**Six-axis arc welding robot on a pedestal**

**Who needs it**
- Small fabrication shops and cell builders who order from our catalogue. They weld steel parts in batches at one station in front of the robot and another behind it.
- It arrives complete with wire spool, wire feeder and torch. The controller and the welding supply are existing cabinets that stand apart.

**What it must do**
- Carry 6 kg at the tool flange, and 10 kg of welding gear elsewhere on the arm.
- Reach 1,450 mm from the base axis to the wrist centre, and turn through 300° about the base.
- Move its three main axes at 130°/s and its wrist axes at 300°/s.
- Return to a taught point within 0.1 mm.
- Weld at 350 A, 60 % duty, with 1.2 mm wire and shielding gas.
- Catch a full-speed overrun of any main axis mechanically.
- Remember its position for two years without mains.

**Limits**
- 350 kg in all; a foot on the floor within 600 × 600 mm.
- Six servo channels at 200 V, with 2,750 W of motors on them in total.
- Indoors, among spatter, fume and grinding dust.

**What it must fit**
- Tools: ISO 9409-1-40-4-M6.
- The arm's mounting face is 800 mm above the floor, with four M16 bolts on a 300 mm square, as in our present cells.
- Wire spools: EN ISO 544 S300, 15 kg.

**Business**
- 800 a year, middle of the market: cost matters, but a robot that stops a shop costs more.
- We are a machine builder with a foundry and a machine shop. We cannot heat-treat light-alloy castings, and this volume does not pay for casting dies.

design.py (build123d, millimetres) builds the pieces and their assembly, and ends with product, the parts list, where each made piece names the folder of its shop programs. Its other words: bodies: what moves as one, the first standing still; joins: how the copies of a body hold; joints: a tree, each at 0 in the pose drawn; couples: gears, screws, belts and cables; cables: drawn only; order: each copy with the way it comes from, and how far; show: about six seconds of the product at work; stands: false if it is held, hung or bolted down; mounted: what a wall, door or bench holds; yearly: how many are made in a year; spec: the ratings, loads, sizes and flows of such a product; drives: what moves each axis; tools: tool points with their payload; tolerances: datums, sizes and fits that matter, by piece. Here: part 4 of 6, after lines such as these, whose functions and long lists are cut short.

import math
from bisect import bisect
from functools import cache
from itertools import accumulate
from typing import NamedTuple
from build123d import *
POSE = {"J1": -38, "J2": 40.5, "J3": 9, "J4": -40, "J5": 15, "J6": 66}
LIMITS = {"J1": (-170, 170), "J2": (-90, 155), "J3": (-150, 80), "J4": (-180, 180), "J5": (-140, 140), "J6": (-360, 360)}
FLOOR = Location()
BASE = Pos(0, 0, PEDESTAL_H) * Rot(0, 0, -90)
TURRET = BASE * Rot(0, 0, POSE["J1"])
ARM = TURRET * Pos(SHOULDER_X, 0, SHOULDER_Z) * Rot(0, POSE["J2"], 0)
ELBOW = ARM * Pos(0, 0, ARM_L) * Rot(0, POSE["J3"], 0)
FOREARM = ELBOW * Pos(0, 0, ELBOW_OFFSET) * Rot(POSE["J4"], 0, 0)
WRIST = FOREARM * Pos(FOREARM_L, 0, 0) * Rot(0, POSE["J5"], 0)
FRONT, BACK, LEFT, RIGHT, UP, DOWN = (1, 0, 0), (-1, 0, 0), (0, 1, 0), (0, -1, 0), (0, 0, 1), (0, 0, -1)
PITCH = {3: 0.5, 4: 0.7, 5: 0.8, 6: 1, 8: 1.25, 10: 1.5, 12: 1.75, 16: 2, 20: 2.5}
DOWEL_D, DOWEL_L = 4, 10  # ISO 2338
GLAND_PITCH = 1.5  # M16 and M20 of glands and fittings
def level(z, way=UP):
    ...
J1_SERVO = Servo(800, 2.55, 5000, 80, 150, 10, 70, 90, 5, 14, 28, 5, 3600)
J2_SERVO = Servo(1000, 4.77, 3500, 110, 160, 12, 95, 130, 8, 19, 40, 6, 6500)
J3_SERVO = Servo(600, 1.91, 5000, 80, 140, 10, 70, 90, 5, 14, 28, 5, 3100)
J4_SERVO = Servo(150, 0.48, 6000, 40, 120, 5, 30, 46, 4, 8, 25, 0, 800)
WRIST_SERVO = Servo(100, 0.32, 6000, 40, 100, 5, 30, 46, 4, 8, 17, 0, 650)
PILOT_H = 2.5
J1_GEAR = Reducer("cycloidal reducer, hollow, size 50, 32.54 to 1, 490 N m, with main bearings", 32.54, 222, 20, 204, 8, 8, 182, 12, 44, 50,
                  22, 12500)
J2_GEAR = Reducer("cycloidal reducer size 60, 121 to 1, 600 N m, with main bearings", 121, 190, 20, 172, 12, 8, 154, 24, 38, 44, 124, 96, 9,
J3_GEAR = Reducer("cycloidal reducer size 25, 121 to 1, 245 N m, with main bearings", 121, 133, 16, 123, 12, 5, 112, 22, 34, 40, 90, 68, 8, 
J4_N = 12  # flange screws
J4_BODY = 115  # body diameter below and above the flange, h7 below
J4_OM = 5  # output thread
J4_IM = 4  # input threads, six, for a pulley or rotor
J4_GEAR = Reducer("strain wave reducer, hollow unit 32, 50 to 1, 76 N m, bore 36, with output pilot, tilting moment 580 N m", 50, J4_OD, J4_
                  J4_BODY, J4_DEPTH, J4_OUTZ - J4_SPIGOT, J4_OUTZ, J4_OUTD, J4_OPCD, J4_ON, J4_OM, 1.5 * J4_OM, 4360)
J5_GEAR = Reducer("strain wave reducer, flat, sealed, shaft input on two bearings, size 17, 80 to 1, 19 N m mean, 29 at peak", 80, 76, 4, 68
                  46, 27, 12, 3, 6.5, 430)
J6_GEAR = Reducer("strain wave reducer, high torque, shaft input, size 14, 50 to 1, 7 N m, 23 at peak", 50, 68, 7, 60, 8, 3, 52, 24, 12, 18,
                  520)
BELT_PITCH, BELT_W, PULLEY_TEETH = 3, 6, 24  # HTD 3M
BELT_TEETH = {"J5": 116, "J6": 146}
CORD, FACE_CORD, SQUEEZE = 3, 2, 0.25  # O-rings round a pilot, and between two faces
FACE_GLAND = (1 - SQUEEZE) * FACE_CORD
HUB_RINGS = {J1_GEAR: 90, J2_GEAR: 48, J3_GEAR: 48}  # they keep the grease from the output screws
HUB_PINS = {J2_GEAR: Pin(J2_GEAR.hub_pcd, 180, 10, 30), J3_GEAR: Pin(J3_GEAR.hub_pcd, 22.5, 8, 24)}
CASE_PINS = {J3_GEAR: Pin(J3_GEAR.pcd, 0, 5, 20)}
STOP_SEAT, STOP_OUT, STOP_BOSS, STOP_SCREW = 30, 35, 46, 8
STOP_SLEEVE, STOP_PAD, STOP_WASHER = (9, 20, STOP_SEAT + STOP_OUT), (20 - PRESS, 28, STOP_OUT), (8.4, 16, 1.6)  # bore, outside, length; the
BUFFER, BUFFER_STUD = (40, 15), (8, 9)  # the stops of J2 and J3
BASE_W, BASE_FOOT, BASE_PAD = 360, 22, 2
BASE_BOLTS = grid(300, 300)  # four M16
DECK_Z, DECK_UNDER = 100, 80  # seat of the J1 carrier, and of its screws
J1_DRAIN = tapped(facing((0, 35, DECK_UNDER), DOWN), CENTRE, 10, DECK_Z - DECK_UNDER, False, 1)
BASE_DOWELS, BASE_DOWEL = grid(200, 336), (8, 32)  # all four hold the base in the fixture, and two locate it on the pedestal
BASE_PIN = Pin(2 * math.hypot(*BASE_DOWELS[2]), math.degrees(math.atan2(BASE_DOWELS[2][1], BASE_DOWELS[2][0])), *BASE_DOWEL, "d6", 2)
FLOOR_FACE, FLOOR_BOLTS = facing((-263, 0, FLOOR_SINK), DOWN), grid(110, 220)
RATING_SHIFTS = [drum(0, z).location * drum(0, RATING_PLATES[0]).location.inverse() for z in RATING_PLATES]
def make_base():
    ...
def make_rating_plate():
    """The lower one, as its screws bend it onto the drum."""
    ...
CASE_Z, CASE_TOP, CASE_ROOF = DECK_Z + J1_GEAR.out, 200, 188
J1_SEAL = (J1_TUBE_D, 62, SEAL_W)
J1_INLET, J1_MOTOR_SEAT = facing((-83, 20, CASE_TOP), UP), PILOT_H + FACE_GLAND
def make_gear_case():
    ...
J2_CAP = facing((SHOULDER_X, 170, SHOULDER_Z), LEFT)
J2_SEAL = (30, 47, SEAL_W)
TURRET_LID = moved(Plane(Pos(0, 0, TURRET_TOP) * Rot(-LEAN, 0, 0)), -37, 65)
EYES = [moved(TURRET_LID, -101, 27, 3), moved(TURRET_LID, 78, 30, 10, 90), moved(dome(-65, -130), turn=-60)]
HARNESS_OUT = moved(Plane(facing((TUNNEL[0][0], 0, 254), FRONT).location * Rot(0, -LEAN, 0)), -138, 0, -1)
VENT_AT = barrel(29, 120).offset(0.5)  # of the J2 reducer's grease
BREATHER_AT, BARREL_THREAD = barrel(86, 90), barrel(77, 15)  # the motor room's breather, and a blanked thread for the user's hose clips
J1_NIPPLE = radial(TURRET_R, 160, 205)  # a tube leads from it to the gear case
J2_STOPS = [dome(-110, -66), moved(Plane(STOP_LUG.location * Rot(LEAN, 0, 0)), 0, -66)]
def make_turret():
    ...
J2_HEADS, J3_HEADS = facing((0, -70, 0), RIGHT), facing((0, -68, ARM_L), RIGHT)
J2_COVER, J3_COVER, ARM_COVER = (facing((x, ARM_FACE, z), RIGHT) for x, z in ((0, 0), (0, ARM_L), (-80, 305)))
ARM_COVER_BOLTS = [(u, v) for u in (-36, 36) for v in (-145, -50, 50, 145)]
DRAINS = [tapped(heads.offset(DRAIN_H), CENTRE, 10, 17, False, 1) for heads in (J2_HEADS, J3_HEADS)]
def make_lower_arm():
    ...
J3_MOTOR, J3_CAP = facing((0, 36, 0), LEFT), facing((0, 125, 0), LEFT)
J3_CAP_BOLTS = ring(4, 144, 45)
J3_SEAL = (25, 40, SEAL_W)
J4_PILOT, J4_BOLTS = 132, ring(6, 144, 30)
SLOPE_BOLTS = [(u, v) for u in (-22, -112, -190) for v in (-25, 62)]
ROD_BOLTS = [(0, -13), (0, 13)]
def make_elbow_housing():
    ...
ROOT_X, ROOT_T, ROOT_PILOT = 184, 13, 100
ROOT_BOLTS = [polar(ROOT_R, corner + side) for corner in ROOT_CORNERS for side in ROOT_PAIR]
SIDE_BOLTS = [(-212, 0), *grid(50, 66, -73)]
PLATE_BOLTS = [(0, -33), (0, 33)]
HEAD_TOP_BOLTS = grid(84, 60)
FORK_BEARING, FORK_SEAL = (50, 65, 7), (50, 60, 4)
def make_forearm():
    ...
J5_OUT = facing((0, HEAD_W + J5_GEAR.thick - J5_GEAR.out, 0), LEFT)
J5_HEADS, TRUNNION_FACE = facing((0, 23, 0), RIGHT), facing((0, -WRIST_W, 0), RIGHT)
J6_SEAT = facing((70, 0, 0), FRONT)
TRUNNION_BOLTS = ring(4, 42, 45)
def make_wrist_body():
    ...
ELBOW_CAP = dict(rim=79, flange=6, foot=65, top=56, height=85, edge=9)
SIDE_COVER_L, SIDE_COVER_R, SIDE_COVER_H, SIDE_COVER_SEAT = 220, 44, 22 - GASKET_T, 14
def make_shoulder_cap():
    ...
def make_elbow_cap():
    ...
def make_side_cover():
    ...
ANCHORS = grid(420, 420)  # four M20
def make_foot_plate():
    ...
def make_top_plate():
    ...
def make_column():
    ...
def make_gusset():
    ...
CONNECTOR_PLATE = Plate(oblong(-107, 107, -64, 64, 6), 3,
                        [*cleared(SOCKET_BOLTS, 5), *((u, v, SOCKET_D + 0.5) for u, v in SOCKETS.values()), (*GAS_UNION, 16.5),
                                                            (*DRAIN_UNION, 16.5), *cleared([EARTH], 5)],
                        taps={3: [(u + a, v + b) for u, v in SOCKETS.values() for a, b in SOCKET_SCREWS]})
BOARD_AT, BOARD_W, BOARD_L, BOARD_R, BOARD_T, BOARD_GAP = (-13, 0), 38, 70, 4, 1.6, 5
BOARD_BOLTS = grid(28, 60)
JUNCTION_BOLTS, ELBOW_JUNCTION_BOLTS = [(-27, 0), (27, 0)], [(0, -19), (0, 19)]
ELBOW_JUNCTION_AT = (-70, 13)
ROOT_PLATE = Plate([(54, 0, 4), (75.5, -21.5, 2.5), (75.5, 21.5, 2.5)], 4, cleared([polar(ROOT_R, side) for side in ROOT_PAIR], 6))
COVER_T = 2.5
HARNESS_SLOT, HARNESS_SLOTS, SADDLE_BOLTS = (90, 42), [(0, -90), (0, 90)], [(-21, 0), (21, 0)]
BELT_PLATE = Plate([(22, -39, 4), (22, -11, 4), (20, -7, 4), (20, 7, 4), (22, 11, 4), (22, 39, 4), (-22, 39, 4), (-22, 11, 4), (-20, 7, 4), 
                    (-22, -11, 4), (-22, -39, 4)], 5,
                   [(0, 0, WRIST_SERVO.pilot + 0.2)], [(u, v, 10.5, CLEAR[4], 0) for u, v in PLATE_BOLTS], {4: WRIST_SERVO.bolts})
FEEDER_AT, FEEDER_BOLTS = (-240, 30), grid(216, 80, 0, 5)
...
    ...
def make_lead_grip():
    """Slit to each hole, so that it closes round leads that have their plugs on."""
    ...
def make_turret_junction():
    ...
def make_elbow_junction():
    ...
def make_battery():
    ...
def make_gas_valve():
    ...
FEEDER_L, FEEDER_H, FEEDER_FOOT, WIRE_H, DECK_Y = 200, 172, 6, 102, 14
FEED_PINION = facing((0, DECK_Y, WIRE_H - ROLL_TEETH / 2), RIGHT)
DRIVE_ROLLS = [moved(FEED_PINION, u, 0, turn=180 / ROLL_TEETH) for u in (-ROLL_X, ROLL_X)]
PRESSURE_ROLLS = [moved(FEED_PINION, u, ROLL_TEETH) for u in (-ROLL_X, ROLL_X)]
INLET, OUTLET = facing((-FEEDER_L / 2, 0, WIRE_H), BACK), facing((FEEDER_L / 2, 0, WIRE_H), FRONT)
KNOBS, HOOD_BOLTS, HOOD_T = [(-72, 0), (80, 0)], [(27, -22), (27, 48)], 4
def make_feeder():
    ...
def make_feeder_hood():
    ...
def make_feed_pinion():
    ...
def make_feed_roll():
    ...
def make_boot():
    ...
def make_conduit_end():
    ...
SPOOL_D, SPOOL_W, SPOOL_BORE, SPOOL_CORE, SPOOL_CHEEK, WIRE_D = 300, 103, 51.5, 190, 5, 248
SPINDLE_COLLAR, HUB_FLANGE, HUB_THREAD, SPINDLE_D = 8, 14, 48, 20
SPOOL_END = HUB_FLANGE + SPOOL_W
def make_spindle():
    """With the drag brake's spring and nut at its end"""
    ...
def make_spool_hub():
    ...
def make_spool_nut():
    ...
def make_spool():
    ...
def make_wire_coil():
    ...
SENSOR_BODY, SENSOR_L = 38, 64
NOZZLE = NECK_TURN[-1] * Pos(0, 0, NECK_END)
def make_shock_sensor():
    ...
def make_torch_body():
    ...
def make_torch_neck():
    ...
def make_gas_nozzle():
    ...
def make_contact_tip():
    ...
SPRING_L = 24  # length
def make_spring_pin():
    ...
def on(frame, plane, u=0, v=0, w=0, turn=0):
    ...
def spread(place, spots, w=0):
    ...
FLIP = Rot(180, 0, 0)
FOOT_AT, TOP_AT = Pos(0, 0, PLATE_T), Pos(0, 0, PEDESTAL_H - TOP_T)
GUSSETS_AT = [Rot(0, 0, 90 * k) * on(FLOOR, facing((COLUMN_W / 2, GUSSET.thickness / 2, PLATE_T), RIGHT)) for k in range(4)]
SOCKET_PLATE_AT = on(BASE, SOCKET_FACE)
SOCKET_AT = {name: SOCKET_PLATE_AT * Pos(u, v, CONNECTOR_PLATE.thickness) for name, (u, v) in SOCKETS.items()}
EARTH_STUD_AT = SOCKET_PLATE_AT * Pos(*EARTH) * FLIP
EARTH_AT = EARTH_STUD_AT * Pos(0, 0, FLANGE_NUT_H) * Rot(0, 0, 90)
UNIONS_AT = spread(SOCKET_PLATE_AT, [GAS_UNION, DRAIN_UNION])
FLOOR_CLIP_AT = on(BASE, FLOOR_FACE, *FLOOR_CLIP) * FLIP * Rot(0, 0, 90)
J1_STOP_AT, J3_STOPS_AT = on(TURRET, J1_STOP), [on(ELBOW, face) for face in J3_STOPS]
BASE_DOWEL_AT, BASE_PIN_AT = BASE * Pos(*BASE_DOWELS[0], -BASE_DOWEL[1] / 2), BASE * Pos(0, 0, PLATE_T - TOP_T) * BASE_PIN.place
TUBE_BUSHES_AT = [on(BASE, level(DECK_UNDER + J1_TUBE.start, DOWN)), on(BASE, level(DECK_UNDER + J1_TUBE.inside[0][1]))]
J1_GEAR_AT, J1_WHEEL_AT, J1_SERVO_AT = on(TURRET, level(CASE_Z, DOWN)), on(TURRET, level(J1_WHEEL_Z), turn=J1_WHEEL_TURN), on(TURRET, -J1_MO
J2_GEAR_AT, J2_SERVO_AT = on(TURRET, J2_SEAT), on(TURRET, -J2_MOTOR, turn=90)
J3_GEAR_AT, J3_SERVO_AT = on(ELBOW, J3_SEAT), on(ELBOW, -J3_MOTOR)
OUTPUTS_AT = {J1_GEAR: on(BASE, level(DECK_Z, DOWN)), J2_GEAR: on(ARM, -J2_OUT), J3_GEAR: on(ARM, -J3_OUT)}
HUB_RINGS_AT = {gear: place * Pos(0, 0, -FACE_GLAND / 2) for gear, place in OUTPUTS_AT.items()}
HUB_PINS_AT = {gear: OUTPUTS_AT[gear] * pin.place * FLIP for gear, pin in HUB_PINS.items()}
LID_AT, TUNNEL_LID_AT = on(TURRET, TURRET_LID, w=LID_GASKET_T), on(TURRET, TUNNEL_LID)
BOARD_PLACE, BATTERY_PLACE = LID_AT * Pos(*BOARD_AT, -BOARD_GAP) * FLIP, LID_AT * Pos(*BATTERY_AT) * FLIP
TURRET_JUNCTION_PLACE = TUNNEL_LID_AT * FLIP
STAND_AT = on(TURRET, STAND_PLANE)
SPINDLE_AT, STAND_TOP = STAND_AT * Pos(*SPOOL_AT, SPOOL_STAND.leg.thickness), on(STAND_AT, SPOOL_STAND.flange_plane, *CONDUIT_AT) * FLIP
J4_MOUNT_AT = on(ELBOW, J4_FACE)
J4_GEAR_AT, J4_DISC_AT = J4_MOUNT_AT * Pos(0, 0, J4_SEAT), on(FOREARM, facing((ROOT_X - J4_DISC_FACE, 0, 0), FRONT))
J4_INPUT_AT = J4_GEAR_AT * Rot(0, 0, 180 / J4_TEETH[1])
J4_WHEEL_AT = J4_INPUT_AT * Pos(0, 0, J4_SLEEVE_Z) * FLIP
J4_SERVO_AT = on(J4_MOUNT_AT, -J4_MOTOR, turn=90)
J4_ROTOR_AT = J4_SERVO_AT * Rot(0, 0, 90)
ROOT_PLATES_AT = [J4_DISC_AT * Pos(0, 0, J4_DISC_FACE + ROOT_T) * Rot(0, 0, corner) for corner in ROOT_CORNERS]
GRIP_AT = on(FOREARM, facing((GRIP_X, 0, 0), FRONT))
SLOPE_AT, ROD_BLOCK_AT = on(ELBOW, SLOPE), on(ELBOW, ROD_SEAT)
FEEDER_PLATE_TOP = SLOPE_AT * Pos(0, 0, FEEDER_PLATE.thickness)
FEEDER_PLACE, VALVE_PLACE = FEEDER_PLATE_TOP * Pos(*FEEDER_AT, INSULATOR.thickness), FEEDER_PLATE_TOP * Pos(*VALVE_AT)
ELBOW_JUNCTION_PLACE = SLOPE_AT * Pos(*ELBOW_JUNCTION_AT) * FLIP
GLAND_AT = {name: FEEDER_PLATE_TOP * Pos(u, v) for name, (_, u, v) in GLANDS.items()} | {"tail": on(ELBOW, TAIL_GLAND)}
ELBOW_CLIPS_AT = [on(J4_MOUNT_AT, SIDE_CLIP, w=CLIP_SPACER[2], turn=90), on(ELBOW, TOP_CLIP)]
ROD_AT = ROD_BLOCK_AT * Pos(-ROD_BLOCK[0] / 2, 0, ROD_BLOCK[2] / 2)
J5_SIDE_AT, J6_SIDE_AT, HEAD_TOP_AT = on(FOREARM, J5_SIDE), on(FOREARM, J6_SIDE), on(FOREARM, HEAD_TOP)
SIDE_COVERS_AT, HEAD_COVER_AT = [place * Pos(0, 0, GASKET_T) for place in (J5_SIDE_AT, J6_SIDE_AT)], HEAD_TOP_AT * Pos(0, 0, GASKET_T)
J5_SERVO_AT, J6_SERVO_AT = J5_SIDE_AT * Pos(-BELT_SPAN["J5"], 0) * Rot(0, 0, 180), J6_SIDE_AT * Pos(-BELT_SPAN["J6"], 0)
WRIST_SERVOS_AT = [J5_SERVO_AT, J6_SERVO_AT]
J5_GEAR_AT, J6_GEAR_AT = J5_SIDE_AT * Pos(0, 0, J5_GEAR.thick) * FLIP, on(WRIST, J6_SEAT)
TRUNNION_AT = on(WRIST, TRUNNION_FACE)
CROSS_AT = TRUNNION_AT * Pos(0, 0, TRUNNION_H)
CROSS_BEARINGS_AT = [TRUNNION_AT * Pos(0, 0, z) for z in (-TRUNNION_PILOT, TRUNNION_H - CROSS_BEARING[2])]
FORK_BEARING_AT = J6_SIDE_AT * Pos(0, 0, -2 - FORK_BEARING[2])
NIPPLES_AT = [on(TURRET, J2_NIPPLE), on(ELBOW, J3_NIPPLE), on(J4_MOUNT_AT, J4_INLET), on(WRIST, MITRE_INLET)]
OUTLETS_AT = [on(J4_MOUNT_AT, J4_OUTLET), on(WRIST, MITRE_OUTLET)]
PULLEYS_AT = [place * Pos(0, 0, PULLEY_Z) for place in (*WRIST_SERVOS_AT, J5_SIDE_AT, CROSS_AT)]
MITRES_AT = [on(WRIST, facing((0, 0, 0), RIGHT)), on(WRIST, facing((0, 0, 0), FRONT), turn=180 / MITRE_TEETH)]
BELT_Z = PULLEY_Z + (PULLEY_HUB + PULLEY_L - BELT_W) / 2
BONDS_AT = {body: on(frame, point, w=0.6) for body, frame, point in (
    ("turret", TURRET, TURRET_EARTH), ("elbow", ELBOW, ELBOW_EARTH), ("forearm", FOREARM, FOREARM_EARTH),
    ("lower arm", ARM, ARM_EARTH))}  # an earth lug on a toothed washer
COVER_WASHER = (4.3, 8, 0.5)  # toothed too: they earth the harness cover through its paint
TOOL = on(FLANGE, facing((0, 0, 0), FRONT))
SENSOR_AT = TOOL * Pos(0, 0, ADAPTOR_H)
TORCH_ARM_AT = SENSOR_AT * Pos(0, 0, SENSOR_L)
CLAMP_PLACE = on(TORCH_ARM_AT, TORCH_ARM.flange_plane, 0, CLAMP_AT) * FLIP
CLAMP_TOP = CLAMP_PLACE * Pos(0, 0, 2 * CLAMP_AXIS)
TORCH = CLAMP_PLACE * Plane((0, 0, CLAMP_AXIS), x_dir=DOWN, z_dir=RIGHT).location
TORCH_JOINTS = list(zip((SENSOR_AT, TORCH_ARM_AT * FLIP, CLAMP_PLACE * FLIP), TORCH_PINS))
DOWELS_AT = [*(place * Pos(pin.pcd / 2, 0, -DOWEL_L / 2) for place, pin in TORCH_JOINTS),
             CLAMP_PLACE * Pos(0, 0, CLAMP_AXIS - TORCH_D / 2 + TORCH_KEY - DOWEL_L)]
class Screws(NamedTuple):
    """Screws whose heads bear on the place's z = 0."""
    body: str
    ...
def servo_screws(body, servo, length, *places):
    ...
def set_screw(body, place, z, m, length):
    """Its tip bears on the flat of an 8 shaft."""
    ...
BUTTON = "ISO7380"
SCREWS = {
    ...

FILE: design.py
    "J3 shaft screw": Screws("J3 rotor", [J3_SERVO_AT * Pos(0, 0, INPUT_STEM[J3_SERVO] + 1)], 5, 50),
    "Elbow cap screw": Screws("elbow", spread(on(ELBOW, J3_CAP), J3_CAP_BOLTS, ELBOW_CAP["flange"]), 4, 14),
    "J4 mount screw": Screws("elbow", spread(J4_MOUNT_AT, J4_BOLTS, J4_HEADS), 5, 20),
    "J4 reducer screw": Screws("elbow", spread(J4_GEAR_AT, J4_GEAR.bolts, J4_GEAR.thick), J4_GEAR.screw, 20),
    "J4 wheel screw": Screws("J4 input", spread(J4_WHEEL_AT, J4_WHEEL_BOLTS, J4_WHEEL_W), J4_IM, 12),
    "J4 motor screw": servo_screws("elbow", J4_SERVO, 12, J4_SERVO_AT),
    "J4 set screw": set_screw("J4 rotor", J4_ROTOR_AT, J4_SET_SCREW.origin.Z, 4, 6),
    "Feeder plate screw": Screws("elbow", spread(FEEDER_PLATE_TOP, SLOPE_BOLTS), 6, 16),
    "Side clip screw": Screws("elbow", [ELBOW_CLIPS_AT[0] * Pos(0, 0, CLIP_FOOT)], 5, 20),
    "Top clip screw": Screws("elbow", [ELBOW_CLIPS_AT[1] * Pos(0, 0, CLIP_FOOT)], 5, 12),
    "Elbow junction screw": Screws("elbow", spread(FEEDER_PLATE_TOP * Pos(*ELBOW_JUNCTION_AT), ELBOW_JUNCTION_BOLTS), 4, 12, BUTTON),
    "Feeder screw": Screws("elbow", spread(FEEDER_PLACE, FEEDER_BOLTS, FEEDER_FOOT + BUSH_FLANGE + 1.6), 6, 25),
    "Hood screw": Screws("elbow", spread(FEEDER_PLACE, HOOD_BOLTS, FEEDER_H + HOOD_T), 4, 10, BUTTON),
    "Valve screw": Screws("elbow", spread(VALVE_PLACE, VALVE_BOLTS, VALVE_FOOT), 4, 10),
    "Rod block screw": Screws("elbow", spread(ROD_BLOCK_AT, ROD_BOLTS, ROD_BLOCK[2]), 5, 35),
    "Rod set screw": Screws("elbow", [ROD_BLOCK_AT * Pos(*ROD_SCREW, (ROD_BLOCK[2] + ROD_D) / 2 + 6)], 5, 6, "ISO4026"),
    "J4 output screw": Screws("forearm", spread(J4_DISC_AT, J4_GEAR.hub_bolts, J4_DISC_H + 1), J4_OM, 22),
    "Forearm screw": Screws("forearm", spread(J4_DISC_AT, ROOT_BOLTS, J4_DISC_FACE + ROOT_T + ROOT_PLATE.thickness), 6, 30),
    "J5 reducer screw": Screws("forearm", spread(J5_SIDE_AT, J5_GEAR.bolts, J5_GEAR.thick), 3, 12),
    "J5 motor screw": servo_screws("forearm", WRIST_SERVO, 10, J5_SERVO_AT),
    "J6 motor screw": servo_screws("forearm", WRIST_SERVO, 10, J6_SERVO_AT),
    "J5 plate screw": Screws("forearm", spread(J5_SERVO_AT, PLATE_BOLTS, BELT_PLATE.thickness + 0.8), 4, 14),
    "J6 plate screw": Screws("forearm", spread(J6_SERVO_AT, PLATE_BOLTS, BELT_PLATE.thickness + 0.8), 4, 14),
    "J5 motor set screw": set_screw("J5 rotor", PULLEYS_AT[0], PULLEY_HUB / 2, 3, 4),
    "J6 motor set screw": set_screw("J6 rotor", PULLEYS_AT[1], PULLEY_HUB / 2, 3, 4),
    "J5 input set screw": set_screw("J5 input", PULLEYS_AT[2], PULLEY_HUB / 2, 3, 4),
    "Cross pulley set screw": set_screw("cross shaft", PULLEYS_AT[3], PULLEY_HUB / 2, 3, 4),
    "Cross gear set screw": set_screw("cross shaft", MITRES_AT[0], MITRE_SCREW, 3, 5),
    "J6 input set screw": set_screw("J6 input", MITRES_AT[1], MITRE_SCREW, 3, 5),
    "Left cover screw": Screws("forearm", spread(SIDE_COVERS_AT[0], SIDE_BOLTS, SIDE_COVER_SEAT), 4, 22),
    "Right cover screw": Screws("forearm", spread(SIDE_COVERS_AT[1], SIDE_BOLTS, SIDE_COVER_SEAT), 4, 22),
    "Head cover screw": Screws("forearm", spread(HEAD_COVER_AT, HEAD_TOP_BOLTS, COVER_T), 4, 10, BUTTON),
    "J5 output screw": Screws("wrist", spread(on(WRIST, J5_HEADS), J5_GEAR.hub_bolts), 3, 12),
    "Trunnion screw": Screws("wrist", spread(CROSS_AT, TRUNNION_BOLTS), 3, 20),
    "J6 reducer screw": Screws("wrist", spread(J6_GEAR_AT, J6_GEAR.bolts, J6_GEAR.thick + NOSE_HEADS), 3, 30),
    "J6 output screw": Screws("flange", spread(TOOL, J6_GEAR.hub_bolts, FLANGE_WEB - FLANGE_H), 4, 10),
    "Adaptor screw": Screws("flange", spread(TOOL, FLANGE_BOLTS, ADAPTOR_HEADS + 1.6), 6, 20),
    "Sensor screw": Screws("flange", spread(SENSOR_AT, SENSOR_FOOT, SENSOR_BODY), 4, 50),
    "Torch arm screw": Screws("flange", spread(TORCH_ARM_AT, SENSOR_BOLTS, TORCH_ARM.leg.thickness), 5, 16),
    "Clamp base screw": Screws("flange", spread(CLAMP_PLACE * FLIP, CLAMP_BOLTS, TORCH_ARM.flange.thickness), 5, 14),
    "Clamp screw": Screws("flange", spread(CLAMP_TOP, CLAMP_BOLTS), 5, 30),
}


def screws(name):
    group = SCREWS[name]
    return [place * make_screw(group.standard, group.m, group.length) for place in group.places]


if __name__ == "__main__":
    gusset, side_cover, belt_plate, insulator, roll = make_gusset(), make_side_cover(), make_belt_motor_plate(), make_insulator(), make_feed_roll()
    assembly = Compound(children=[
        make_foot_plate(),  # Foot plate-1
        FOOT_AT * make_column(),  # Column-1
        TOP_AT * make_top_plate(),  # Top plate-1
        *[place * gusset for place in GUSSETS_AT],  # Gusset
        *[place * make_ring(0, 20, 50) for place in spread(FLOOR, ANCHORS)],  # Anchor
        *[place * make_ring(21, 37, 3) for place in spread(FOOT_AT, ANCHORS)],  # Anchor washer
        *[place * make_nut(20, 30, 18) for place in spread(FOOT_AT, ANCHORS, 3)],  # Anchor nut
        *[place * make_ring(17, 30, 3) for place in spread(BASE, BASE_BOLTS, BASE_FOOT)],  # Base washer
        *[place * make_ring(17, 30, 3) for place in spread(TOP_AT, BASE_BOLTS, -3)],  # Base nut washer
        *[place * make_nut(16, 24, 14.8) for place in spread(TOP_AT * FLIP, BASE_BOLTS, 3)],  # Base nut
        BASE_DOWEL_AT * make_ring(0, *BASE_DOWEL),  # Base dowel-1
        BASE_PIN_AT * make_dowel(BASE_PIN),  # Base diamond pin-1

        BASE * make_base(),  # Base-1
        *[BASE * shift * make_rating_plate() for shift in RATING_SHIFTS],  # Rating plate
        BASE * Pos(0, 0, DECK_UNDER) * make_j1_cable_tube(),  # J1 cable tube-1
        *[place * make_tube_bush() for place in TUBE_BUSHES_AT],  # Tube bush
        on(BASE, J1_DRAIN.face) * make_fitting(10, 7, 14, 5, (13.8, 21), bore=6),  # Drain fitting-1
        on(BASE, FLOOR_FACE) * make_box_floor(),  # Box floor-1
        *[place * make_harness_clip() for place in (FLOOR_CLIP_AT, *ELBOW_CLIPS_AT)],  # Harness clip
        SOCKET_PLATE_AT * make_connector_plate(),  # Connector plate-1
        SOCKET_AT["power"] * make_socket(90),  # Power socket-1
        SOCKET_AT["encoders"] * make_socket(90, 180),  # Signal socket-1
        SOCKET_AT["feeder"] * make_socket(90, 270),  # Feeder socket-1
        SOCKET_AT["welding"] * make_socket(90),  # Welding socket-1
        UNIONS_AT[0] * Pos(0, 0, CONNECTOR_PLATE.thickness) * make_union(),  # Gas union-1
        UNIONS_AT[1] * Pos(0, 0, CONNECTOR_PLATE.thickness) * make_fitting(16, 22, 19, 6, (14, 16), (10, 22)),  # Drain union-1
        *[place * FLIP * make_nut(16, 24, 8) for place in UNIONS_AT],  # Union nut
        *[place * make_flange_nut() for place in (EARTH_STUD_AT, EARTH_AT * Pos(0, 0, 0.8), FLOOR_CLIP_AT * Pos(0, 0, CLIP_FOOT))],  # Flange nut
        *[place * make_ring_terminal() for place in (EARTH_AT, *BONDS_AT.values())],  # Earth terminal
        *[place * make_ring(5.3, 10, 0.6) for place in (bond * Pos(0, 0, -0.6) for bond in BONDS_AT.values())],  # Earth washer

        J1_GEAR_AT * make_reducer_case(J1_GEAR),  # J1 reducer case-1
        OUTPUTS_AT[J1_GEAR] * Pos(0, 0, -J1_GEAR.out) * make_reducer_output(J1_GEAR),  # J1 reducer output-1
        J1_WHEEL_AT * FLIP * Pos(0, 0, -J1_SLEEVE_Z) * make_j1_input(),  # J1 reducer input-1
        J1_GEAR_AT * Pos(0, 0, -J1_GEAR.back / 2) * make_o_ring(J1_GEAR.body - 5, CORD),  # J1 O-ring-1
        HUB_RINGS_AT[J1_GEAR] * make_o_ring(HUB_RINGS[J1_GEAR], FACE_CORD),  # J1 hub O-ring-1
        J1_WHEEL_AT * make_j1_wheel(),  # J1 wheel-1
        TURRET * make_gear_case(),  # Gear case-1
        on(TURRET, level(CASE_TOP, DOWN), w=1) * make_shaft_seal(*J1_SEAL),  # J1 seal-1
        J1_SERVO_AT * Pos(0, 0, PILOT_H + FACE_GLAND / 2) * make_o_ring(J1_SERVO.pilot - 2 * FACE_CORD, FACE_CORD),  # J1 motor O-ring-1
        J1_SERVO_AT * make_stator(J1_SERVO),  # J1 stator-1
        J1_SERVO_AT * make_rotor(J1_SERVO),  # J1 rotor-1
        J1_SERVO_AT * make_brake(J1_SERVO),  # J1 brake-1
        J1_SERVO_AT * make_encoder(J1_SERVO),  # J1 encoder-1
        on(J1_SERVO_AT, key_seat(J1_SERVO)) * make_key(J1_SERVO),  # J1 key-1
        J1_SERVO_AT * make_j1_pinion(),  # J1 pinion-1
        J1_SERVO_AT * Pos(0, 0, J1_PINION_TEETH[1]) * make_ring(5.5, 18, 2),  # Pinion washer-1

        TURRET * make_turret(),  # Turret-1
        J1_STOP_AT * Pos(0, 0, -STOP_SEAT) * make_ring(*STOP_SLEEVE),  # J1 stop sleeve-1
        J1_STOP_AT * make_ring(*STOP_PAD),  # J1 stop pad-1
        J1_STOP_AT * Pos(0, 0, STOP_OUT) * make_ring(*STOP_WASHER),  # J1 stop washer-1
        on(TURRET, HARNESS_OUT) * make_grommet(),  # Turret grommet-1
        *[on(TURRET, stop) * make_buffer(*BUFFER, *BUFFER_STUD) for stop in J2_STOPS],  # J2 buffer
        *[on(TURRET, eye) * make_eye_bolt() for eye in EYES],  # Eye bolt
        on(TURRET, VENT_AT) * make_fitting(12, 10, 17, 8, (16, 16)),  # Vent plug-1
        on(TURRET, BREATHER_AT) * make_fitting(20, 8, 27, 5, (22, 7), (32, 20)),  # Breather-1
        *[place * make_fitting(6, 5.5, 7, 3, (4.5, 6.5), (6.5, 10)) for place in NIPPLES_AT],  # Grease nipple
        *[place * make_screw("ISO4026", 6, 6) for place in OUTLETS_AT],  # Grease plug
        on(TURRET, J1_NIPPLE) * make_fitting(10, 16, 14, 5, (4.5, 8.5), (6.5, 12)),  # Grease union-1
        on(TURRET, J1_INLET) * make_fitting(6, 5.5, 10, 4, (9.8, 18), bore=3),  # Grease fitting-1
        J2_GEAR_AT * make_reducer_case(J2_GEAR),  # J2 reducer case-1
        OUTPUTS_AT[J2_GEAR] * Pos(0, 0, -J2_GEAR.out) * make_reducer_output(J2_GEAR),  # J2 reducer output-1
        J2_SERVO_AT * make_input_gear(J2_SERVO, J2_SEAL),  # J2 reducer input-1
        J2_GEAR_AT * Pos(0, 0, -J2_GEAR.back / 2) * make_o_ring(J2_GEAR.body - 5, CORD),  # J2 O-ring-1
        HUB_RINGS_AT[J2_GEAR] * make_o_ring(HUB_RINGS[J2_GEAR], FACE_CORD),  # J2 hub O-ring-1
        J2_SERVO_AT * Pos(0, 0, 4) * make_shaft_seal(*J2_SEAL),  # J2 seal-1
        J2_SERVO_AT * make_stator(J2_SERVO),  # J2 stator-1
        J2_SERVO_AT * make_rotor(J2_SERVO),  # J2 rotor-1
        J2_SERVO_AT * make_brake(J2_SERVO),  # J2 brake-1
        J2_SERVO_AT * make_encoder(J2_SERVO),  # J2 encoder-1
        on(J2_SERVO_AT, key_seat(J2_SERVO)) * make_key(J2_SERVO),  # J2 key-1
        J2_SERVO_AT * Pos(0, 0, INPUT_STEM[J2_SERVO]) * make_ring(6.2, 10, 1),  # J2 sealing ring-1
        on(TURRET, J2_CAP) * make_shoulder_cap(),  # Shoulder cap-1
        on(TURRET, TURRET_LID) * make_lid_gasket(),  # Lid gasket-1
        LID_AT * make_turret_lid(),  # Turret lid-1
        BOARD_PLACE * make_battery_board(),  # Battery board-1
        *[place * make_ring(3.2, 6, BOARD_GAP) for place in spread(BOARD_PLACE, BOARD_BOLTS, -BOARD_GAP)],  # Board spacer
        BATTERY_PLACE * make_battery(),  # Battery-1
        TUNNEL_LID_AT * make_tunnel_lid(),  # Tunnel lid-1
        TURRET_JUNCTION_PLACE * make_turret_junction(),  # Turret junction-1

        STAND_AT * make_spool_stand(),  # Spool stand-1
        SPINDLE_AT * make_spindle(),  # Spool spindle-1
        SPINDLE_AT * make_spool_hub(),  # Spool hub-1
        SPINDLE_AT * Pos(0, 0, HUB_FLANGE) * make_spool(),  # Spool-1
        SPINDLE_AT * Pos(0, 0, HUB_FLANGE + SPOOL_CHEEK) * make_wire_coil(),  # Welding wire-1
        SPINDLE_AT * Pos(0, 0, SPOOL_END) * make_spool_nut(),  # Spool nut-1
        *[place * make_conduit_end() for place in (STAND_TOP, on(FEEDER_PLACE, INLET))],  # Conduit end
        STAND_TOP * FLIP * Pos(0, 0, SPOOL_STAND.flange.thickness) * make_nut(16, 24, 8),  # Conduit nut-1

        ARM * make_lower_arm(),  # Lower arm-1
        *[on(ARM, drain.face) * make_screw("ISO4026", 10, 8) for drain in DRAINS],  # Drain plug
        HUB_PINS_AT[J2_GEAR] * make_dowel(HUB_PINS[J2_GEAR]),  # J2 output dowel-1
        HUB_PINS_AT[J3_GEAR] * make_dowel(HUB_PINS[J3_GEAR]),  # J3 output dowel-1
        on(ARM, J2_HEADS) * make_shoulder_ring(),  # Shoulder ring-1
        on(ARM, J3_HEADS) * make_elbow_ring(),  # Elbow ring-1
        on(ARM, J2_COVER) * make_shoulder_cover(),  # Shoulder cover-1
        on(ARM, J3_COVER) * make_elbow_cover(),  # Elbow cover-1
        on(ARM, ARM_COVER) * make_harness_cover(),  # Harness cover-1
        *[place * make_ring(*COVER_WASHER) for place in spread(on(ARM, ARM_COVER), ARM_COVER_BOLTS, COVER_T)],  # Cover washer
        on(ARM, -ARM_COVER) * make_harness_saddle(),  # Harness saddle-1
        *[place * make_slot_grommet() for place in spread(on(ARM, ARM_COVER), HARNESS_SLOTS)],  # Slot grommet

        ELBOW * make_elbow_housing(),  # Elbow housing-1
        J3_GEAR_AT * make_reducer_case(J3_GEAR),  # J3 reducer case-1
        OUTPUTS_AT[J3_GEAR] * Pos(0, 0, -J3_GEAR.out) * make_reducer_output(J3_GEAR),  # J3 reducer output-1
        J3_SERVO_AT * make_input_gear(J3_SERVO, J3_SEAL),  # J3 reducer input-1
        J3_GEAR_AT * Pos(0, 0, -J3_GEAR.back / 2) * make_o_ring(J3_GEAR.body - 5, CORD),  # J3 O-ring-1
        HUB_RINGS_AT[J3_GEAR] * make_o_ring(HUB_RINGS[J3_GEAR], FACE_CORD),  # J3 hub O-ring-1
        J3_SERVO_AT * Pos(0, 0, 4) * make_shaft_seal(*J3_SEAL),  # J3 seal-1
        J3_SERVO_AT * make_stator(J3_SERVO),  # J3 stator-1
        J3_SERVO_AT * make_rotor(J3_SERVO),  # J3 rotor-1
        J3_SERVO_AT * make_brake(J3_SERVO),  # J3 brake-1
        J3_SERVO_AT * make_encoder(J3_SERVO),  # J3 encoder-1
        on(J3_SERVO_AT, key_seat(J3_SERVO)) * make_key(J3_SERVO),  # J3 key-1
        J3_SERVO_AT * Pos(0, 0, INPUT_STEM[J3_SERVO]) * make_ring(5.2, 9, 1),  # J3 sealing ring-1
        on(ELBOW, J3_CAP) * make_elbow_cap(),  # Elbow cap-1
        J3_GEAR_AT * CASE_PINS[J3_GEAR].place * make_dowel(CASE_PINS[J3_GEAR]),  # J3 case dowel-1
        *[place * make_buffer(*BUFFER, *BUFFER_STUD) for place in J3_STOPS_AT],  # J3 buffer
        GLAND_AT["upper power"] * make_gland(20),  # Power gland-1
        *[GLAND_AT[name] * make_gland(16) for name in ("encoders", "feeder", "tail")],  # Signal gland

        J4_MOUNT_AT * make_j4_mount(),  # J4 mount-1
        J4_GEAR_AT * Rot(0, 0, 180 / J4_N) * make_j4_housing(),  # J4 reducer case-1
        J4_DISC_AT * Pos(0, 0, -J4_GEAR.out) * make_j4_output(),  # J4 reducer output-1
        J4_INPUT_AT * make_j4_input_shaft(),  # J4 reducer input-1
        J4_WHEEL_AT * make_j4_wheel(),  # J4 wheel-1
        on(J4_MOUNT_AT, SIDE_CLIP) * make_ring(*CLIP_SPACER),  # Clip spacer-1
        J4_GEAR_AT * Pos(0, 0, -FACE_GLAND / 2) * make_o_ring(J4_BODY, FACE_CORD),  # J4 O-ring-1
        on(J4_MOUNT_AT, J4_MOTOR, w=-J4_MOTOR_GROOVE.stock / 2) * make_o_ring(*J4_MOTOR_RING),  # J4 motor O-ring-1
        J4_DISC_AT * Pos(0, 0, FACE_GLAND / 2) * make_o_ring(J4_DISC_RING, FACE_CORD),  # J4 hub O-ring-1
        J4_MOUNT_AT * Pos(0, 0, J4_BACK + 1) * make_shaft_seal(*J4_SEAL),  # J4 seal-1
        J4_SERVO_AT * make_stator(J4_SERVO),  # J4 stator-1
        J4_ROTOR_AT * make_rotor(J4_SERVO),  # J4 rotor-1
        J4_SERVO_AT * make_brake(J4_SERVO),  # J4 brake-1
        J4_SERVO_AT * make_encoder(J4_SERVO),  # J4 encoder-1
        J4_ROTOR_AT * make_j4_pinion(),  # J4 pinion-1
        J4_DISC_AT * make_j4_disc(),  # J4 disc-1
        *[place * make_ring(5.3, 10, 1) for place in spread(J4_DISC_AT, J4_GEAR.hub_bolts, J4_DISC_H)],  # J4 output washer
        J4_DISC_AT * make_j4_cable_tube(),  # J4 cable tube-1
        GRIP_AT * make_lead_grip(),  # Lead grip-1

        SLOPE_AT * make_feeder_plate(),  # Feeder plate-1
        ELBOW_JUNCTION_PLACE * make_elbow_junction(),  # Elbow junction-1
        *[FEEDER_PLACE * Pos(u, 0, -INSULATOR.thickness) * insulator for u, _ in FEEDER_BOLTS[:2]],  # Insulator
        *[place * make_insulating_bush() for place in spread(FEEDER_PLACE, FEEDER_BOLTS, FEEDER_FOOT)],  # Insulating bush
        *[place * make_ring(6.4, 12, 1.6) for place in spread(FEEDER_PLACE, FEEDER_BOLTS, FEEDER_FOOT + BUSH_FLANGE)],  # Feeder washer
        FEEDER_PLACE * make_feeder(),  # Feeder-1
        FEEDER_PLACE * make_feeder_hood(),  # Feeder hood-1
        on(FEEDER_PLACE, FEED_PINION) * make_feed_pinion(),  # Feed pinion-1
        on(FEEDER_PLACE, DRIVE_ROLLS[0]) * roll,  # Rear drive roll-1
        on(FEEDER_PLACE, DRIVE_ROLLS[1]) * roll,  # Front drive roll-1
        on(FEEDER_PLACE, PRESSURE_ROLLS[0]) * roll,  # Rear pressure roll-1
        on(FEEDER_PLACE, PRESSURE_ROLLS[1]) * roll,  # Front pressure roll-1
        on(FEEDER_PLACE, OUTLET) * make_boot(),  # Torch cable plug-1
        VALVE_PLACE * make_gas_valve(),  # Gas valve-1
        ROD_BLOCK_AT * make_rod_block(),  # Rod block-1
        ROD_AT * make_cable_rod(),  # Cable rod-1
        ROD_BLOCK_AT * Pos(*ROD_PIN, (ROD_BLOCK[2] + SPRING_L) / 2) * make_spring_pin(),  # Rod pin-1

        FOREARM * make_forearm(),  # Forearm-1
        *[place * make_root_plate() for place in ROOT_PLATES_AT],  # Root plate
        *[place * make_side_gasket() for place in (J5_SIDE_AT, J6_SIDE_AT)],  # Side gasket
        *[place * side_cover for place in SIDE_COVERS_AT],  # Side cover
        HEAD_TOP_AT * make_head_gasket(),  # Head gasket-1
        HEAD_COVER_AT * make_head_cover(),  # Head cover-1
        *[place * belt_plate for place in WRIST_SERVOS_AT],  # Belt motor plate
        *[spot * make_ring(4.3, 9, 0.8) for place in WRIST_SERVOS_AT for spot in spread(place, PLATE_BOLTS, BELT_PLATE.thickness)],  # Plate washer
        *[place * make_stator(WRIST_SERVO) for place in WRIST_SERVOS_AT],  # Wrist stator
        *[place * make_rotor(WRIST_SERVO) for place in WRIST_SERVOS_AT],  # Wrist rotor
        *[place * make_brake(WRIST_SERVO) for place in WRIST_SERVOS_AT],  # Wrist brake
        *[place * make_encoder(WRIST_SERVO) for place in WRIST_SERVOS_AT],  # Wrist encoder
        *[place * make_pulley() for place in PULLEYS_AT],  # Pulley
        J5_SIDE_AT * Pos(0, 0, BELT_Z) * make_belt("J5"),  # J5 belt-1
        J6_SIDE_AT * Pos(0, 0, BELT_Z) * make_belt("J6"),  # J6 belt-1
        J5_GEAR_AT * make_reducer_case(J5_GEAR),  # J5 reducer case-1
        on(WRIST, -J5_OUT, w=-J5_GEAR.out) * make_reducer_output(J5_GEAR),  # J5 reducer output-1
        J5_GEAR_AT * make_wave_generator(J5_GEAR, PULLEY_Z + PULLEY_L - J5_GEAR.thick),  # J5 reducer input-1
        FORK_BEARING_AT * make_bearing_ring(*FORK_BEARING, False),  # Fork bearing outer ring-1
        FORK_BEARING_AT * make_bearing_ring(*FORK_BEARING, True),  # Fork bearing inner ring-1
        FORK_BEARING_AT * Pos(0, 0, -0.3 - FORK_SEAL[2]) * make_shaft_seal(*FORK_SEAL),  # Fork seal-1

        WRIST * make_wrist_body(),  # Wrist body-1
        TRUNNION_AT * make_trunnion(),  # Trunnion-1
        *[place * make_bearing_ring(*CROSS_BEARING, False) for place in CROSS_BEARINGS_AT],  # Cross bearing outer ring
        *[place * make_bearing_ring(*CROSS_BEARING, True) for place in CROSS_BEARINGS_AT],  # Cross bearing inner ring
        CROSS_AT * make_cross_shaft(),  # Cross shaft-1
        *[place * make_mitre_gear() for place in MITRES_AT],  # Mitre gear
        J6_GEAR_AT * make_reducer_case(J6_GEAR),  # J6 reducer case-1
        TOOL * Pos(0, 0, -FLANGE_H - J6_GEAR.out) * make_reducer_output(J6_GEAR),  # J6 reducer output-1
        J6_GEAR_AT * Rot(0, 0, 180 / MITRE_TEETH) * make_wave_generator(J6_GEAR, 34, J6_SEAT.origin.X - J6_GEAR.back - MITRE_BACK),  # J6 reducer input-1
        J6_GEAR_AT * Pos(0, 0, J6_GEAR.thick) * make_wrist_nose(),  # Wrist nose-1
        J6_GEAR_AT * Pos(0, 0, J6_GEAR.front + J6_SEAL[2]) * FLIP * make_shaft_seal(*J6_SEAL),  # J6 seal-1
        TOOL * Pos(0, 0, -FLANGE_H) * make_tool_flange(),  # Tool flange-1

        TOOL * Pos(*FLANGE_PIN[0], -PIN_L / 2) * make_ring(0, 6, PIN_L),  # Flange pin-1
        TOOL * make_tool_adaptor(),  # Tool adaptor-1
        *[place * make_ring(6.4, 12, 1.6) for place in spread(TOOL, FLANGE_BOLTS, ADAPTOR_HEADS)],  # Adaptor washer
        *[place * make_ring(0, DOWEL_D, DOWEL_L) for place in DOWELS_AT],  # Torch dowel
        *[place * pin.place * make_dowel(pin) for place, pin in TORCH_JOINTS],  # Torch diamond pin
        SENSOR_AT * make_shock_sensor(),  # Shock sensor-1
        TORCH_ARM_AT * make_torch_arm(),  # Torch arm-1
        CLAMP_PLACE * make_clamp_base(),  # Clamp base-1
        CLAMP_TOP * FLIP * make_clamp_cap(),  # Clamp cap-1
        TORCH * make_torch_body(),  # Torch body-1
        TORCH * make_torch_neck(),  # Torch neck-1
        TORCH * NOZZLE * make_gas_nozzle(),  # Gas nozzle-1
        TORCH * NOZZLE * make_contact_tip(),  # Contact tip-1

        *screws("Base bolt"),  # Base bolt
        *screws("Connector plate screw"),  # Connector plate screw
        *screws("Box floor screw"),  # Box floor screw
        *screws("Socket screw"),  # Socket screw
        *screws("Earth screw"),  # Earth screw
        *screws("Turret earth screw"),  # Turret earth screw
        *screws("Elbow earth screw"),  # Elbow earth screw
        *screws("Forearm earth screw"),  # Forearm earth screw
        *screws("Lower arm earth screw"),  # Lower arm earth screw
        *screws("Rating plate screw"),  # Rating plate screw
        *screws("Turret blanking screw"),  # Turret blanking screw
        *screws("Arm blanking screw"),  # Arm blanking screw
        *screws("Floor clip screw"),  # Floor clip screw
        *screws("J1 output screw"),  # J1 output screw
        *screws("J1 reducer screw"),  # J1 reducer screw
        *screws("Gear case screw"),  # Gear case screw
        *screws("J1 wheel screw"),  # J1 wheel screw
        *screws("J1 shaft screw"),  # J1 shaft screw
        *screws("J1 motor screw"),  # J1 motor screw
        *screws("J1 stop screw"),  # J1 stop screw
        *screws("J2 reducer screw"),  # J2 reducer screw
        *screws("J2 motor screw"),  # J2 motor screw
        *screws("J2 shaft screw"),  # J2 shaft screw
        *screws("Shoulder cap screw"),  # Shoulder cap screw
        *screws("Turret lid screw"),  # Turret lid screw
        *screws("Board screw"),  # Board screw
        *screws("Battery screw"),  # Battery screw
        *screws("Tunnel lid screw"),  # Tunnel lid screw
        *screws("Turret junction screw"),  # Turret junction screw
        *screws("Stand screw"),  # Stand screw
        *screws("Spindle bolt"),  # Spindle bolt
        *screws("J2 output screw"),  # J2 output screw
        *screws("J3 output screw"),  # J3 output screw
        *screws("Arm cover screw"),  # Arm cover screw
        *screws("Harness cover screw"),  # Harness cover screw
        *screws("Saddle screw"),  # Saddle screw
        *screws("J3 reducer screw"),  # J3 reducer screw
        *screws("J3 motor screw"),  # J3 motor screw
        *screws("J3 shaft screw"),  # J3 shaft screw
        *screws("Elbow cap screw"),  # Elbow cap screw
        *screws("J4 mount screw"),  # J4 mount screw
        *screws("J4 reducer screw"),  # J4 reducer screw
        *screws("J4 wheel screw"),  # J4 wheel screw
        *screws("J4 motor screw"),  # J4 motor screw
        *screws("J4 set screw"),  # J4 set screw
        *screws("Feeder plate screw"),  # Feeder plate screw
        *screws("Side clip screw"),  # Side clip screw
        *screws("Top clip screw"),  # Top clip screw
        *screws("Elbow junction screw"),  # Elbow junction screw
        *screws("Feeder screw"),  # Feeder screw
        *screws("Hood screw"),  # Hood screw
        *screws("Valve screw"),  # Valve screw
        *screws("Rod block screw"),  # Rod block screw
        *screws("Rod set screw"),  # Rod set screw
        *screws("J4 output screw"),  # J4 output screw
        *screws("Forearm screw"),  # Forearm screw
        *screws("J5 reducer screw"),  # J5 reducer screw
        *screws("J5 motor screw"),  # J5 motor screw
        *screws("J6 motor screw"),  # J6 motor screw
        *screws("J5 plate screw"),  # J5 plate screw
        *screws("J6 plate screw"),  # J6 plate screw
        *screws("J5 motor set screw"),  # J5 motor set screw
        *screws("J6 motor set screw"),  # J6 motor set screw
        *screws("J5 input set screw"),  # J5 input set screw
        *screws("Cross pulley set screw"),  # Cross pulley set screw
        *screws("Cross gear set screw"),  # Cross gear set screw
        *screws("J6 input set screw"),  # J6 input set screw
        *screws("Left cover screw"),  # Left cover screw
        *screws("Right cover screw"),  # Right cover screw
        *screws("Head cover screw"),  # Head cover screw
        *screws("J5 output screw"),  # J5 output screw
        *screws("Trunnion screw"),  # Trunnion screw
        *screws("J6 reducer screw"),  # J6 reducer screw
        *screws("J6 output screw"),  # J6 output screw
        *screws("Adaptor screw"),  # Adaptor screw
        *screws("Sensor screw"),  # Sensor screw
        *screws("Torch arm screw"),  # Torch arm screw
        *screws("Clamp base screw"),  # Clamp base screw
        *screws("Clamp screw"),  # Clamp screw
    ])


# ================================================================ product
def spot(place, x=0, y=0, z=0):
    return [round(v, 3) + 0.0 for v in (place * Pos(x, y, z)).position]


def heading(place, way=UP):
    return [round(v, 6) + 0.0 for v in ((place * Pos(*way)).position - place.position).normalized()]


def one(*names):
    return [f"{name}-1" for name in names]


def many(name, count):
    return [f"{name}-{k + 1}" for k in range(count)]


def made(name, material, finish):
    return {name: {"folder": name.lower().replace(" ", "_"), "material": material, "finish": finish}}


def bought(name, sold_as, finish=None, grams=None, material=None, *threads, **more):
    entry = {"bought": sold_as, "finish": finish, "grams": grams, "material": material, "threads": [thread for group in threads for thread in group], **more}
    return {name: {key: value for key, value in entry.items() if value}}


def female(holes):
    return [{"male": False, "d": holes.d, "pitch": holes.pitch, "from": spot(holes.face.location, u, v), "to": spot(holes.face.location, u, v, -holes.depth)}
            for u, v in holes.spots]


def male(d, z0, z1, pitch=None, **more):
    return [{"male": True, "d": d, "pitch": pitch or PITCH[d], "from": [0, 0, z0], "to": [0, 0, z1], **more}]


def servo_pieces(name, servo):
    sold_as = (f"AC servo motor {servo.watts} W, 200 V, {servo.torque} N m, to {servo.top_rpm} rpm, frame {servo.frame}, with 24 V brake, absolute encoder"
               + ", shaft oil seal" * (servo in (J1_SERVO, J4_SERVO)) + " and temperature sensor")
    return (bought(f"{name} stator", sold_as, "black paint", round(0.52 * servo.grams), "steel")
            | bought(f"{name} rotor", sold_as, "ground steel", round(0.24 * servo.grams), "steel", female(shaft_thread(servo)) if servo.key else [])
            | bought(f"{name} brake", sold_as, "zinc steel", round(0.19 * servo.grams), "steel")
            | bought(f"{name} encoder", sold_as, "black plastic", round(0.05 * servo.grams), "PBT"))


def reducer_pieces(axis, gear, *input_threads):
    share, output = {J1_GEAR: 0.05, J2_GEAR: 0.03, J3_GEAR: 0.03, J4_GEAR: 0.08}.get(gear, 0.1), 0.21 if gear is J4_GEAR else 0.52
    return (bought(f"{axis} reducer case", gear.name, "blackened steel", round((1 - output - share) * gear.grams), "steel")
            | bought(f"{axis} reducer output", gear.name, "ground steel", round(output * gear.grams), "steel", female(hub_threads(gear)))
            | bought(f"{axis} reducer input", gear.name, "ground steel", round(share * gear.grams), "steel", *input_threads))


def seal_piece(name, seal, grams):
    return bought(name, f"rotary shaft seal {seal[0]} x {seal[1]} x {seal[2]}, type A, nbr", "black rubber", grams, "rubber")


def dowel_piece(name, pin, grams):
    form = f"stepped to {pin.d - pin.step}" if pin.step else "straight"
    return bought(name, f"hardened diamond locating pin, {form}, {pin.d} x {pin.length}, shank p6, head {pin.head}, steel", "ground steel", grams, "steel")


def buffer_piece(name):
    return bought(name, "polyurethane stop buffer {} x {}, 90 Shore A, stud M8".format(*BUFFER), "black rubber", 50, "polyurethane",
                  male(BUFFER_STUD[0], 0, -BUFFER_STUD[1]))


def joint_pieces(axis, gear, servo, seal):
    return (bought(f"{axis} O-ring", f"ORING {gear.body - 5}x{CORD}") | bought(f"{axis} hub O-ring", f"ORING {HUB_RINGS[gear]}x{FACE_CORD}")
            | seal_piece(f"{axis} seal", seal, 16)
            | bought(f"{axis} key", f"parallel key DIN6885 A {servo.key} x {servo.key} x {servo.shaft_l - 8}, steel C45", "steel", 5, "steel"))


def put(copies, place=FLOOR, way=UP, travel=60):
    return {"put": copies, "from": heading(place, way), "travel": travel}


def swing_in(copy, place, *moves):
    return {"put": [copy], "path": [spot(Rot(place.orientation), *move) for move in moves]}


def drive_in(*names, clear=20):
    return [put(many(name, len(SCREWS[name].places)), SCREWS[name].places[0], UP, SCREWS[name].length + clear) for name in names]


def group(name, steps, place=FLOOR, way=UP, travel=100):
    return [{"group": name, "steps": steps}, put([f"@{name}"], place, way, travel)]


def servo_copies(name, copy=1):
    return [f"{name} {part}-{copy}" for part in ("stator", "rotor", "brake", "encoder")]


def reducer_copies(axis):
    return one(*(f"{axis} reducer {part}" for part in ("case", "output", "input")))


def keyed_servo(axis, place):
    return [{"put": servo_copies(axis)}, put(one(f"{axis} key"), place, FRONT, 20)]


def sealed_reducer(axis, place):
    return [{"put": reducer_copies(axis)}, {"put": one(f"{axis} O-ring"), "in_place": "opened"}, put(one(f"{axis} hub O-ring"), place, UP, 20)]


def belt_motor(axis, copy, place):
    return [*group(f"{axis} motor", [{"put": servo_copies("Wrist", copy)}, put([f"Belt motor plate-{copy}"], place),
                                     *drive_in(f"{axis} motor screw", clear=110),
                                     put([f"Pulley-{copy}"], place), *drive_in(f"{axis} motor set screw")], place, UP, 130),
            put([f"Plate washer-{2 * copy - k}" for k in (1, 0)], place), *drive_in(f"{axis} plate screw")]


def bond(body, copy):
    return [put([f"Earth washer-{copy}"], BONDS_AT[body], UP, 20), put([f"Earth terminal-{copy + 1}"], BONDS_AT[body], UP, 20),
            *drive_in(f"{body.capitalize()} earth screw")]


def hinge(name, link, moves, place, way=UP, **more):
    return {"name": name, "type": "hinge", "on": link, "moves": moves, "at": spot(place), "axis": heading(place, way), **more}


def axis_joint(name, link, moves, place, way):
    return hinge(name, link, moves, place, way, range=[limit - POSE[name] for limit in LIMITS[name]])


def drive(axis, motor, copy, rated, peak, speed, **more):
    return {"joint": axis, "by": [f"{motor} stator-{copy}", f"{motor} rotor-{copy}"], "rated": rated, "peak": peak, "speed": speed, "brake": True, **more}


def couple(follows, driver, ratio, *between, **more):
    return {"follows": follows, "drive": driver, **({"ratio": ratio} if ratio else {}), "between": list(between), **more}


def reducer_couple(axis, follows, ratio):
    return couple(follows, axis, ratio, *one(f"{axis} reducer input", f"{axis} reducer output"), unit=True)


DARK, CREAM, BLACK_PAINT = "#27303b paint", "#cfcab9 paint", "#17191c paint"
BLACK_ZINC = "black zinc steel"  # the plates that carry the junctions are earthed through their seats
S235, A356, AL_BAR, AL_SHEET, GEAR_STEEL = "mild steel S235", "aluminium A356", "aluminium 6061-T6", "aluminium 5052-H32", "case-hardening steel 16MnCr5"
S355 = "structural steel S355"
FEEDER_UNIT = "wire feeder, four geared rolls, 24 V 80 W disc motor with encoder, 1 to 22 m/min"
HUB_UNIT, TORCH_UNIT = "spool hub with drag brake and hand nut, for EN ISO 544 S300", "robot MAG torch, 350 A, air-cooled, 31 degree neck"
FEED_ROLLS = ["Rear drive roll", "Front drive roll", "Rear pressure roll", "Front pressure roll"]
FORK_UNIT = "thin section bearing 50 x 65 x 7, 6810-2RS, sealed both sides, radial, 6.1 kN"

PIECES = (
    made("Foot plate", S235, DARK) | made("Top plate", S235, DARK) | made("Column", S235, DARK) | made("Gusset", S235, DARK)
    | made("Base", "cast iron", DARK) | made("Connector plate", S235, "zinc steel") | made("Box floor", S235, DARK)
    | made("J1 cable tube", "steel C45", "steel")
    | made("Gear case", "cast iron", "cast iron") | made("J1 wheel", GEAR_STEEL, "steel") | made("J1 pinion", GEAR_STEEL, "steel")
    | made("Turret", "ductile iron", DARK) | made("Shoulder cap", A356, DARK) | made("Turret lid", S235, DARK) | made("Tunnel lid", S235, BLACK_ZINC)
    | made("Battery board", "FR4", "green plastic") | made("Spool stand", S235, BLACK_PAINT)
    | made("Lower arm", A356, CREAM) | made("Shoulder cover", AL_SHEET, CREAM) | made("Elbow cover", AL_SHEET, CREAM) | made("Harness cover", AL_SHEET, CREAM)
    | made("Elbow housing", A356, CREAM) | made("Elbow cap", A356, CREAM)
    | made("J4 mount", AL_BAR, CREAM) | made("J4 disc", AL_BAR, CREAM) | made("J4 cable tube", "steel C45", "steel")
    | made("J4 wheel", GEAR_STEEL, "steel") | made("J4 pinion", GEAR_STEEL, "steel") | made("Root plate", S355, BLACK_ZINC)
    | made("Feeder plate", S235, BLACK_ZINC) | made("Insulator", "acetal (POM)", "black plastic") | made("Rod block", S235, "blackened steel")
    | made("Cable rod", "alloy steel 42CrMo4", BLACK_PAINT)
    | made("Forearm", A356, CREAM) | made("Side cover", A356, CREAM) | made("Head cover", AL_SHEET, CREAM) | made("Belt motor plate", S235, "zinc steel")
    | made("Side gasket", "card", "#3b3f3a plastic") | made("Head gasket", "card", "#3b3f3a plastic") | made("Lid gasket", "cork", "#3a332b plastic")
    | made("Wrist body", A356, CREAM) | made("Trunnion", "steel C45", "steel") | made("Cross shaft", "steel C45", "steel") | made("Wrist nose", AL_BAR, CREAM)
    | made("Tool flange", "steel C45", "blackened steel") | made("Tool adaptor", "phenolic laminate", "#3a2a20 plastic")
    | made("Torch arm", S355, "zinc steel") | made("Clamp base", AL_BAR, "aluminium") | made("Clamp cap", AL_BAR, "aluminium")
    | made("Shoulder ring", S355, "zinc steel") | made("Elbow ring", S355, "zinc steel")

    | servo_pieces("J1", J1_SERVO) | servo_pieces("J2", J2_SERVO) | servo_pieces("J3", J3_SERVO) | servo_pieces("J4", J4_SERVO)
    | servo_pieces("Wrist", WRIST_SERVO)
    | reducer_pieces("J1", J1_GEAR, female(J1_SLEEVE_THREADS)) | reducer_pieces("J2", J2_GEAR) | reducer_pieces("J3", J3_GEAR)
    | reducer_pieces("J4", J4_GEAR, female(J4_SLEEVE_THREADS)) | reducer_pieces("J5", J5_GEAR) | reducer_pieces("J6", J6_GEAR)
    | joint_pieces("J1", J1_GEAR, J1_SERVO, J1_SEAL) | joint_pieces("J2", J2_GEAR, J2_SERVO, J2_SEAL) | joint_pieces("J3", J3_GEAR, J3_SERVO, J3_SEAL)
    | bought("Pinion washer", "large washer ISO7094 M5, 18 x 2", "zinc steel", 4, "steel")
    | bought("J4 O-ring", f"ORING {J4_BODY}x{FACE_CORD}") | bought("J4 hub O-ring", f"ORING {J4_DISC_RING}x{FACE_CORD}")
    | bought("J4 motor O-ring", "ORING {}x{}".format(*J4_MOTOR_RING))
    | seal_piece("J4 seal", J4_SEAL, 8) | seal_piece("Fork seal", FORK_SEAL, 5) | seal_piece("J6 seal", J6_SEAL, 7)
    | bought("Pulley", f"timing pulley HTD 3M, {PULLEY_TEETH} teeth, for {BELT_W} wide, bore 8", "aluminium", 11, "aluminium", female(PULLEY_THREAD))
    | {name: piece for axis, teeth in BELT_TEETH.items()
       for name, piece in bought(f"{axis} belt", f"timing belt HTD 3M, {teeth * BELT_PITCH} long, {BELT_W} wide", "black rubber", 7, "rubber").items()}
    | bought("Mitre gear", f"mitre gear, module {MITRE_MODULE}, {MITRE_TEETH} teeth, bore 8, hardened", "steel", 35, "steel", female(MITRE_THREAD))
    | bought("Fork bearing outer ring", FORK_UNIT, "ground steel", 28, "bearing steel")
    | bought("Fork bearing inner ring", FORK_UNIT, "ground steel", 23, "bearing steel")
    | bought("Cross bearing outer ring", "BEARING 688") | bought("Cross bearing inner ring", "BEARING 688")  # 2RS: they keep the grease from the belt
    | bought("J1 motor O-ring", f"ORING {J1_SERVO.pilot - 2 * FACE_CORD}x{FACE_CORD}")
    | bought("J2 sealing ring", "flat sealing ring DIN 7603 6 x 10 x 1, copper, for M6", "copper", 0.4, "copper")
    | bought("J3 sealing ring", "flat sealing ring DIN 7603 5 x 9 x 1, copper, for M5", "copper", 0.4, "copper")
    | dowel_piece("J2 output dowel", HUB_PINS[J2_GEAR], 16) | dowel_piece("J3 output dowel", HUB_PINS[J3_GEAR], 8)
    | dowel_piece("J3 case dowel", CASE_PINS[J3_GEAR], 3) | bought("J4 output washer", "ISO7089 M5") | bought("Plate washer", "ISO7089 M4")
    | bought("J1 stop sleeve", "spacer sleeve {} x {} x {}, mild steel E235, normalised, for M8".format(*STOP_SLEEVE), "blackened steel", 128, "steel")
    | bought("J1 stop pad", "polyurethane sleeve {:.0f} x {} x {}, 90 Shore A, tight bore".format(*STOP_PAD), "#b8862a plastic", 12, "polyurethane")
    | bought("J1 stop washer", "ISO7089 M8")
    | buffer_piece("J2 buffer") | buffer_piece("J3 buffer")
    | bought("Rating plate", "blank rating plate 77 x 20 x 0.5, anodised aluminium, with two holes", "aluminium", 2, "aluminium")
    | bought("Breather", "pressure equalising plug M20x1.5, with membrane and sealing ring, IP66", "black plastic", 14, "PA6", male(20, 0, -8, GLAND_PITCH))
    | bought("Eye bolt", "eye bolt DIN580 M10, 230 kg, steel C15E, zinc-plated", "zinc steel", 110, "steel", male(10, 0, -17))
    | bought("Vent plug", "pressure relief plug M12x1.5, taper, for gear cases", "blackened steel", 30, "steel", male(12, 0, -10, 1.5, taper="1:16"))
    | bought("Drain plug", "taper screw plug DIN906 M10x1, steel, hexagon socket 5", "blackened steel", 4, "steel", male(10, 0, -8, 1, taper="1:16"))
    | bought("Drain fitting", "push-in fitting M10x1, 8 mm tube, straight, with sealing ring", "nickel", 14, "brass", male(10, 0, -7, 1))
    | bought("Drain union", "bulkhead push-in union M16x1.5, 8 mm tube, with blanking cap", "nickel", 38, "brass", male(16, 0, -22, 1.5))
    | bought("Grease nipple", "cone-head lubricating nipple M6", "zinc steel", 3, "steel", male(6, 0, -5.5))
    | bought("Grease plug", "taper screw plug M6, steel, hexagon socket 3", "blackened steel", 1, "steel", male(6, 0, -6, taper="1:16"))
    | bought("Grease union", "bulkhead lubricating nipple M10x1, with push-in end for 6 mm tube", "zinc steel", 16, "steel", male(10, 0, -16, 1))
    | bought("Grease fitting", "push-in fitting M6, 6 mm tube, straight, for grease", "nickel", 8, "brass", male(6, 0, -5.5))
    | bought("Tube bush", "flanged cable bush 38 x 41 x 40, with rounded mouth", "white plastic", 10, "PA6")

    | bought("Power socket", "circular panel socket, 28 poles, keyed, rear-release insert, 400 V, 13 A", "aluminium", 90, "aluminium")
    | bought("Signal socket", "circular panel socket, 26 poles, keyed A, rear-release insert, 60 V, 7 A", "aluminium", 80, "aluminium")
    | bought("Feeder socket", "circular panel socket, 12 poles, keyed B, rear-release insert, 60 V, 13 A", "aluminium", 80, "aluminium")
    | bought("Welding socket", "insulated panel socket for welding cable, 50 to 95 mm2, 400 A", "black plastic", 160, "brass")
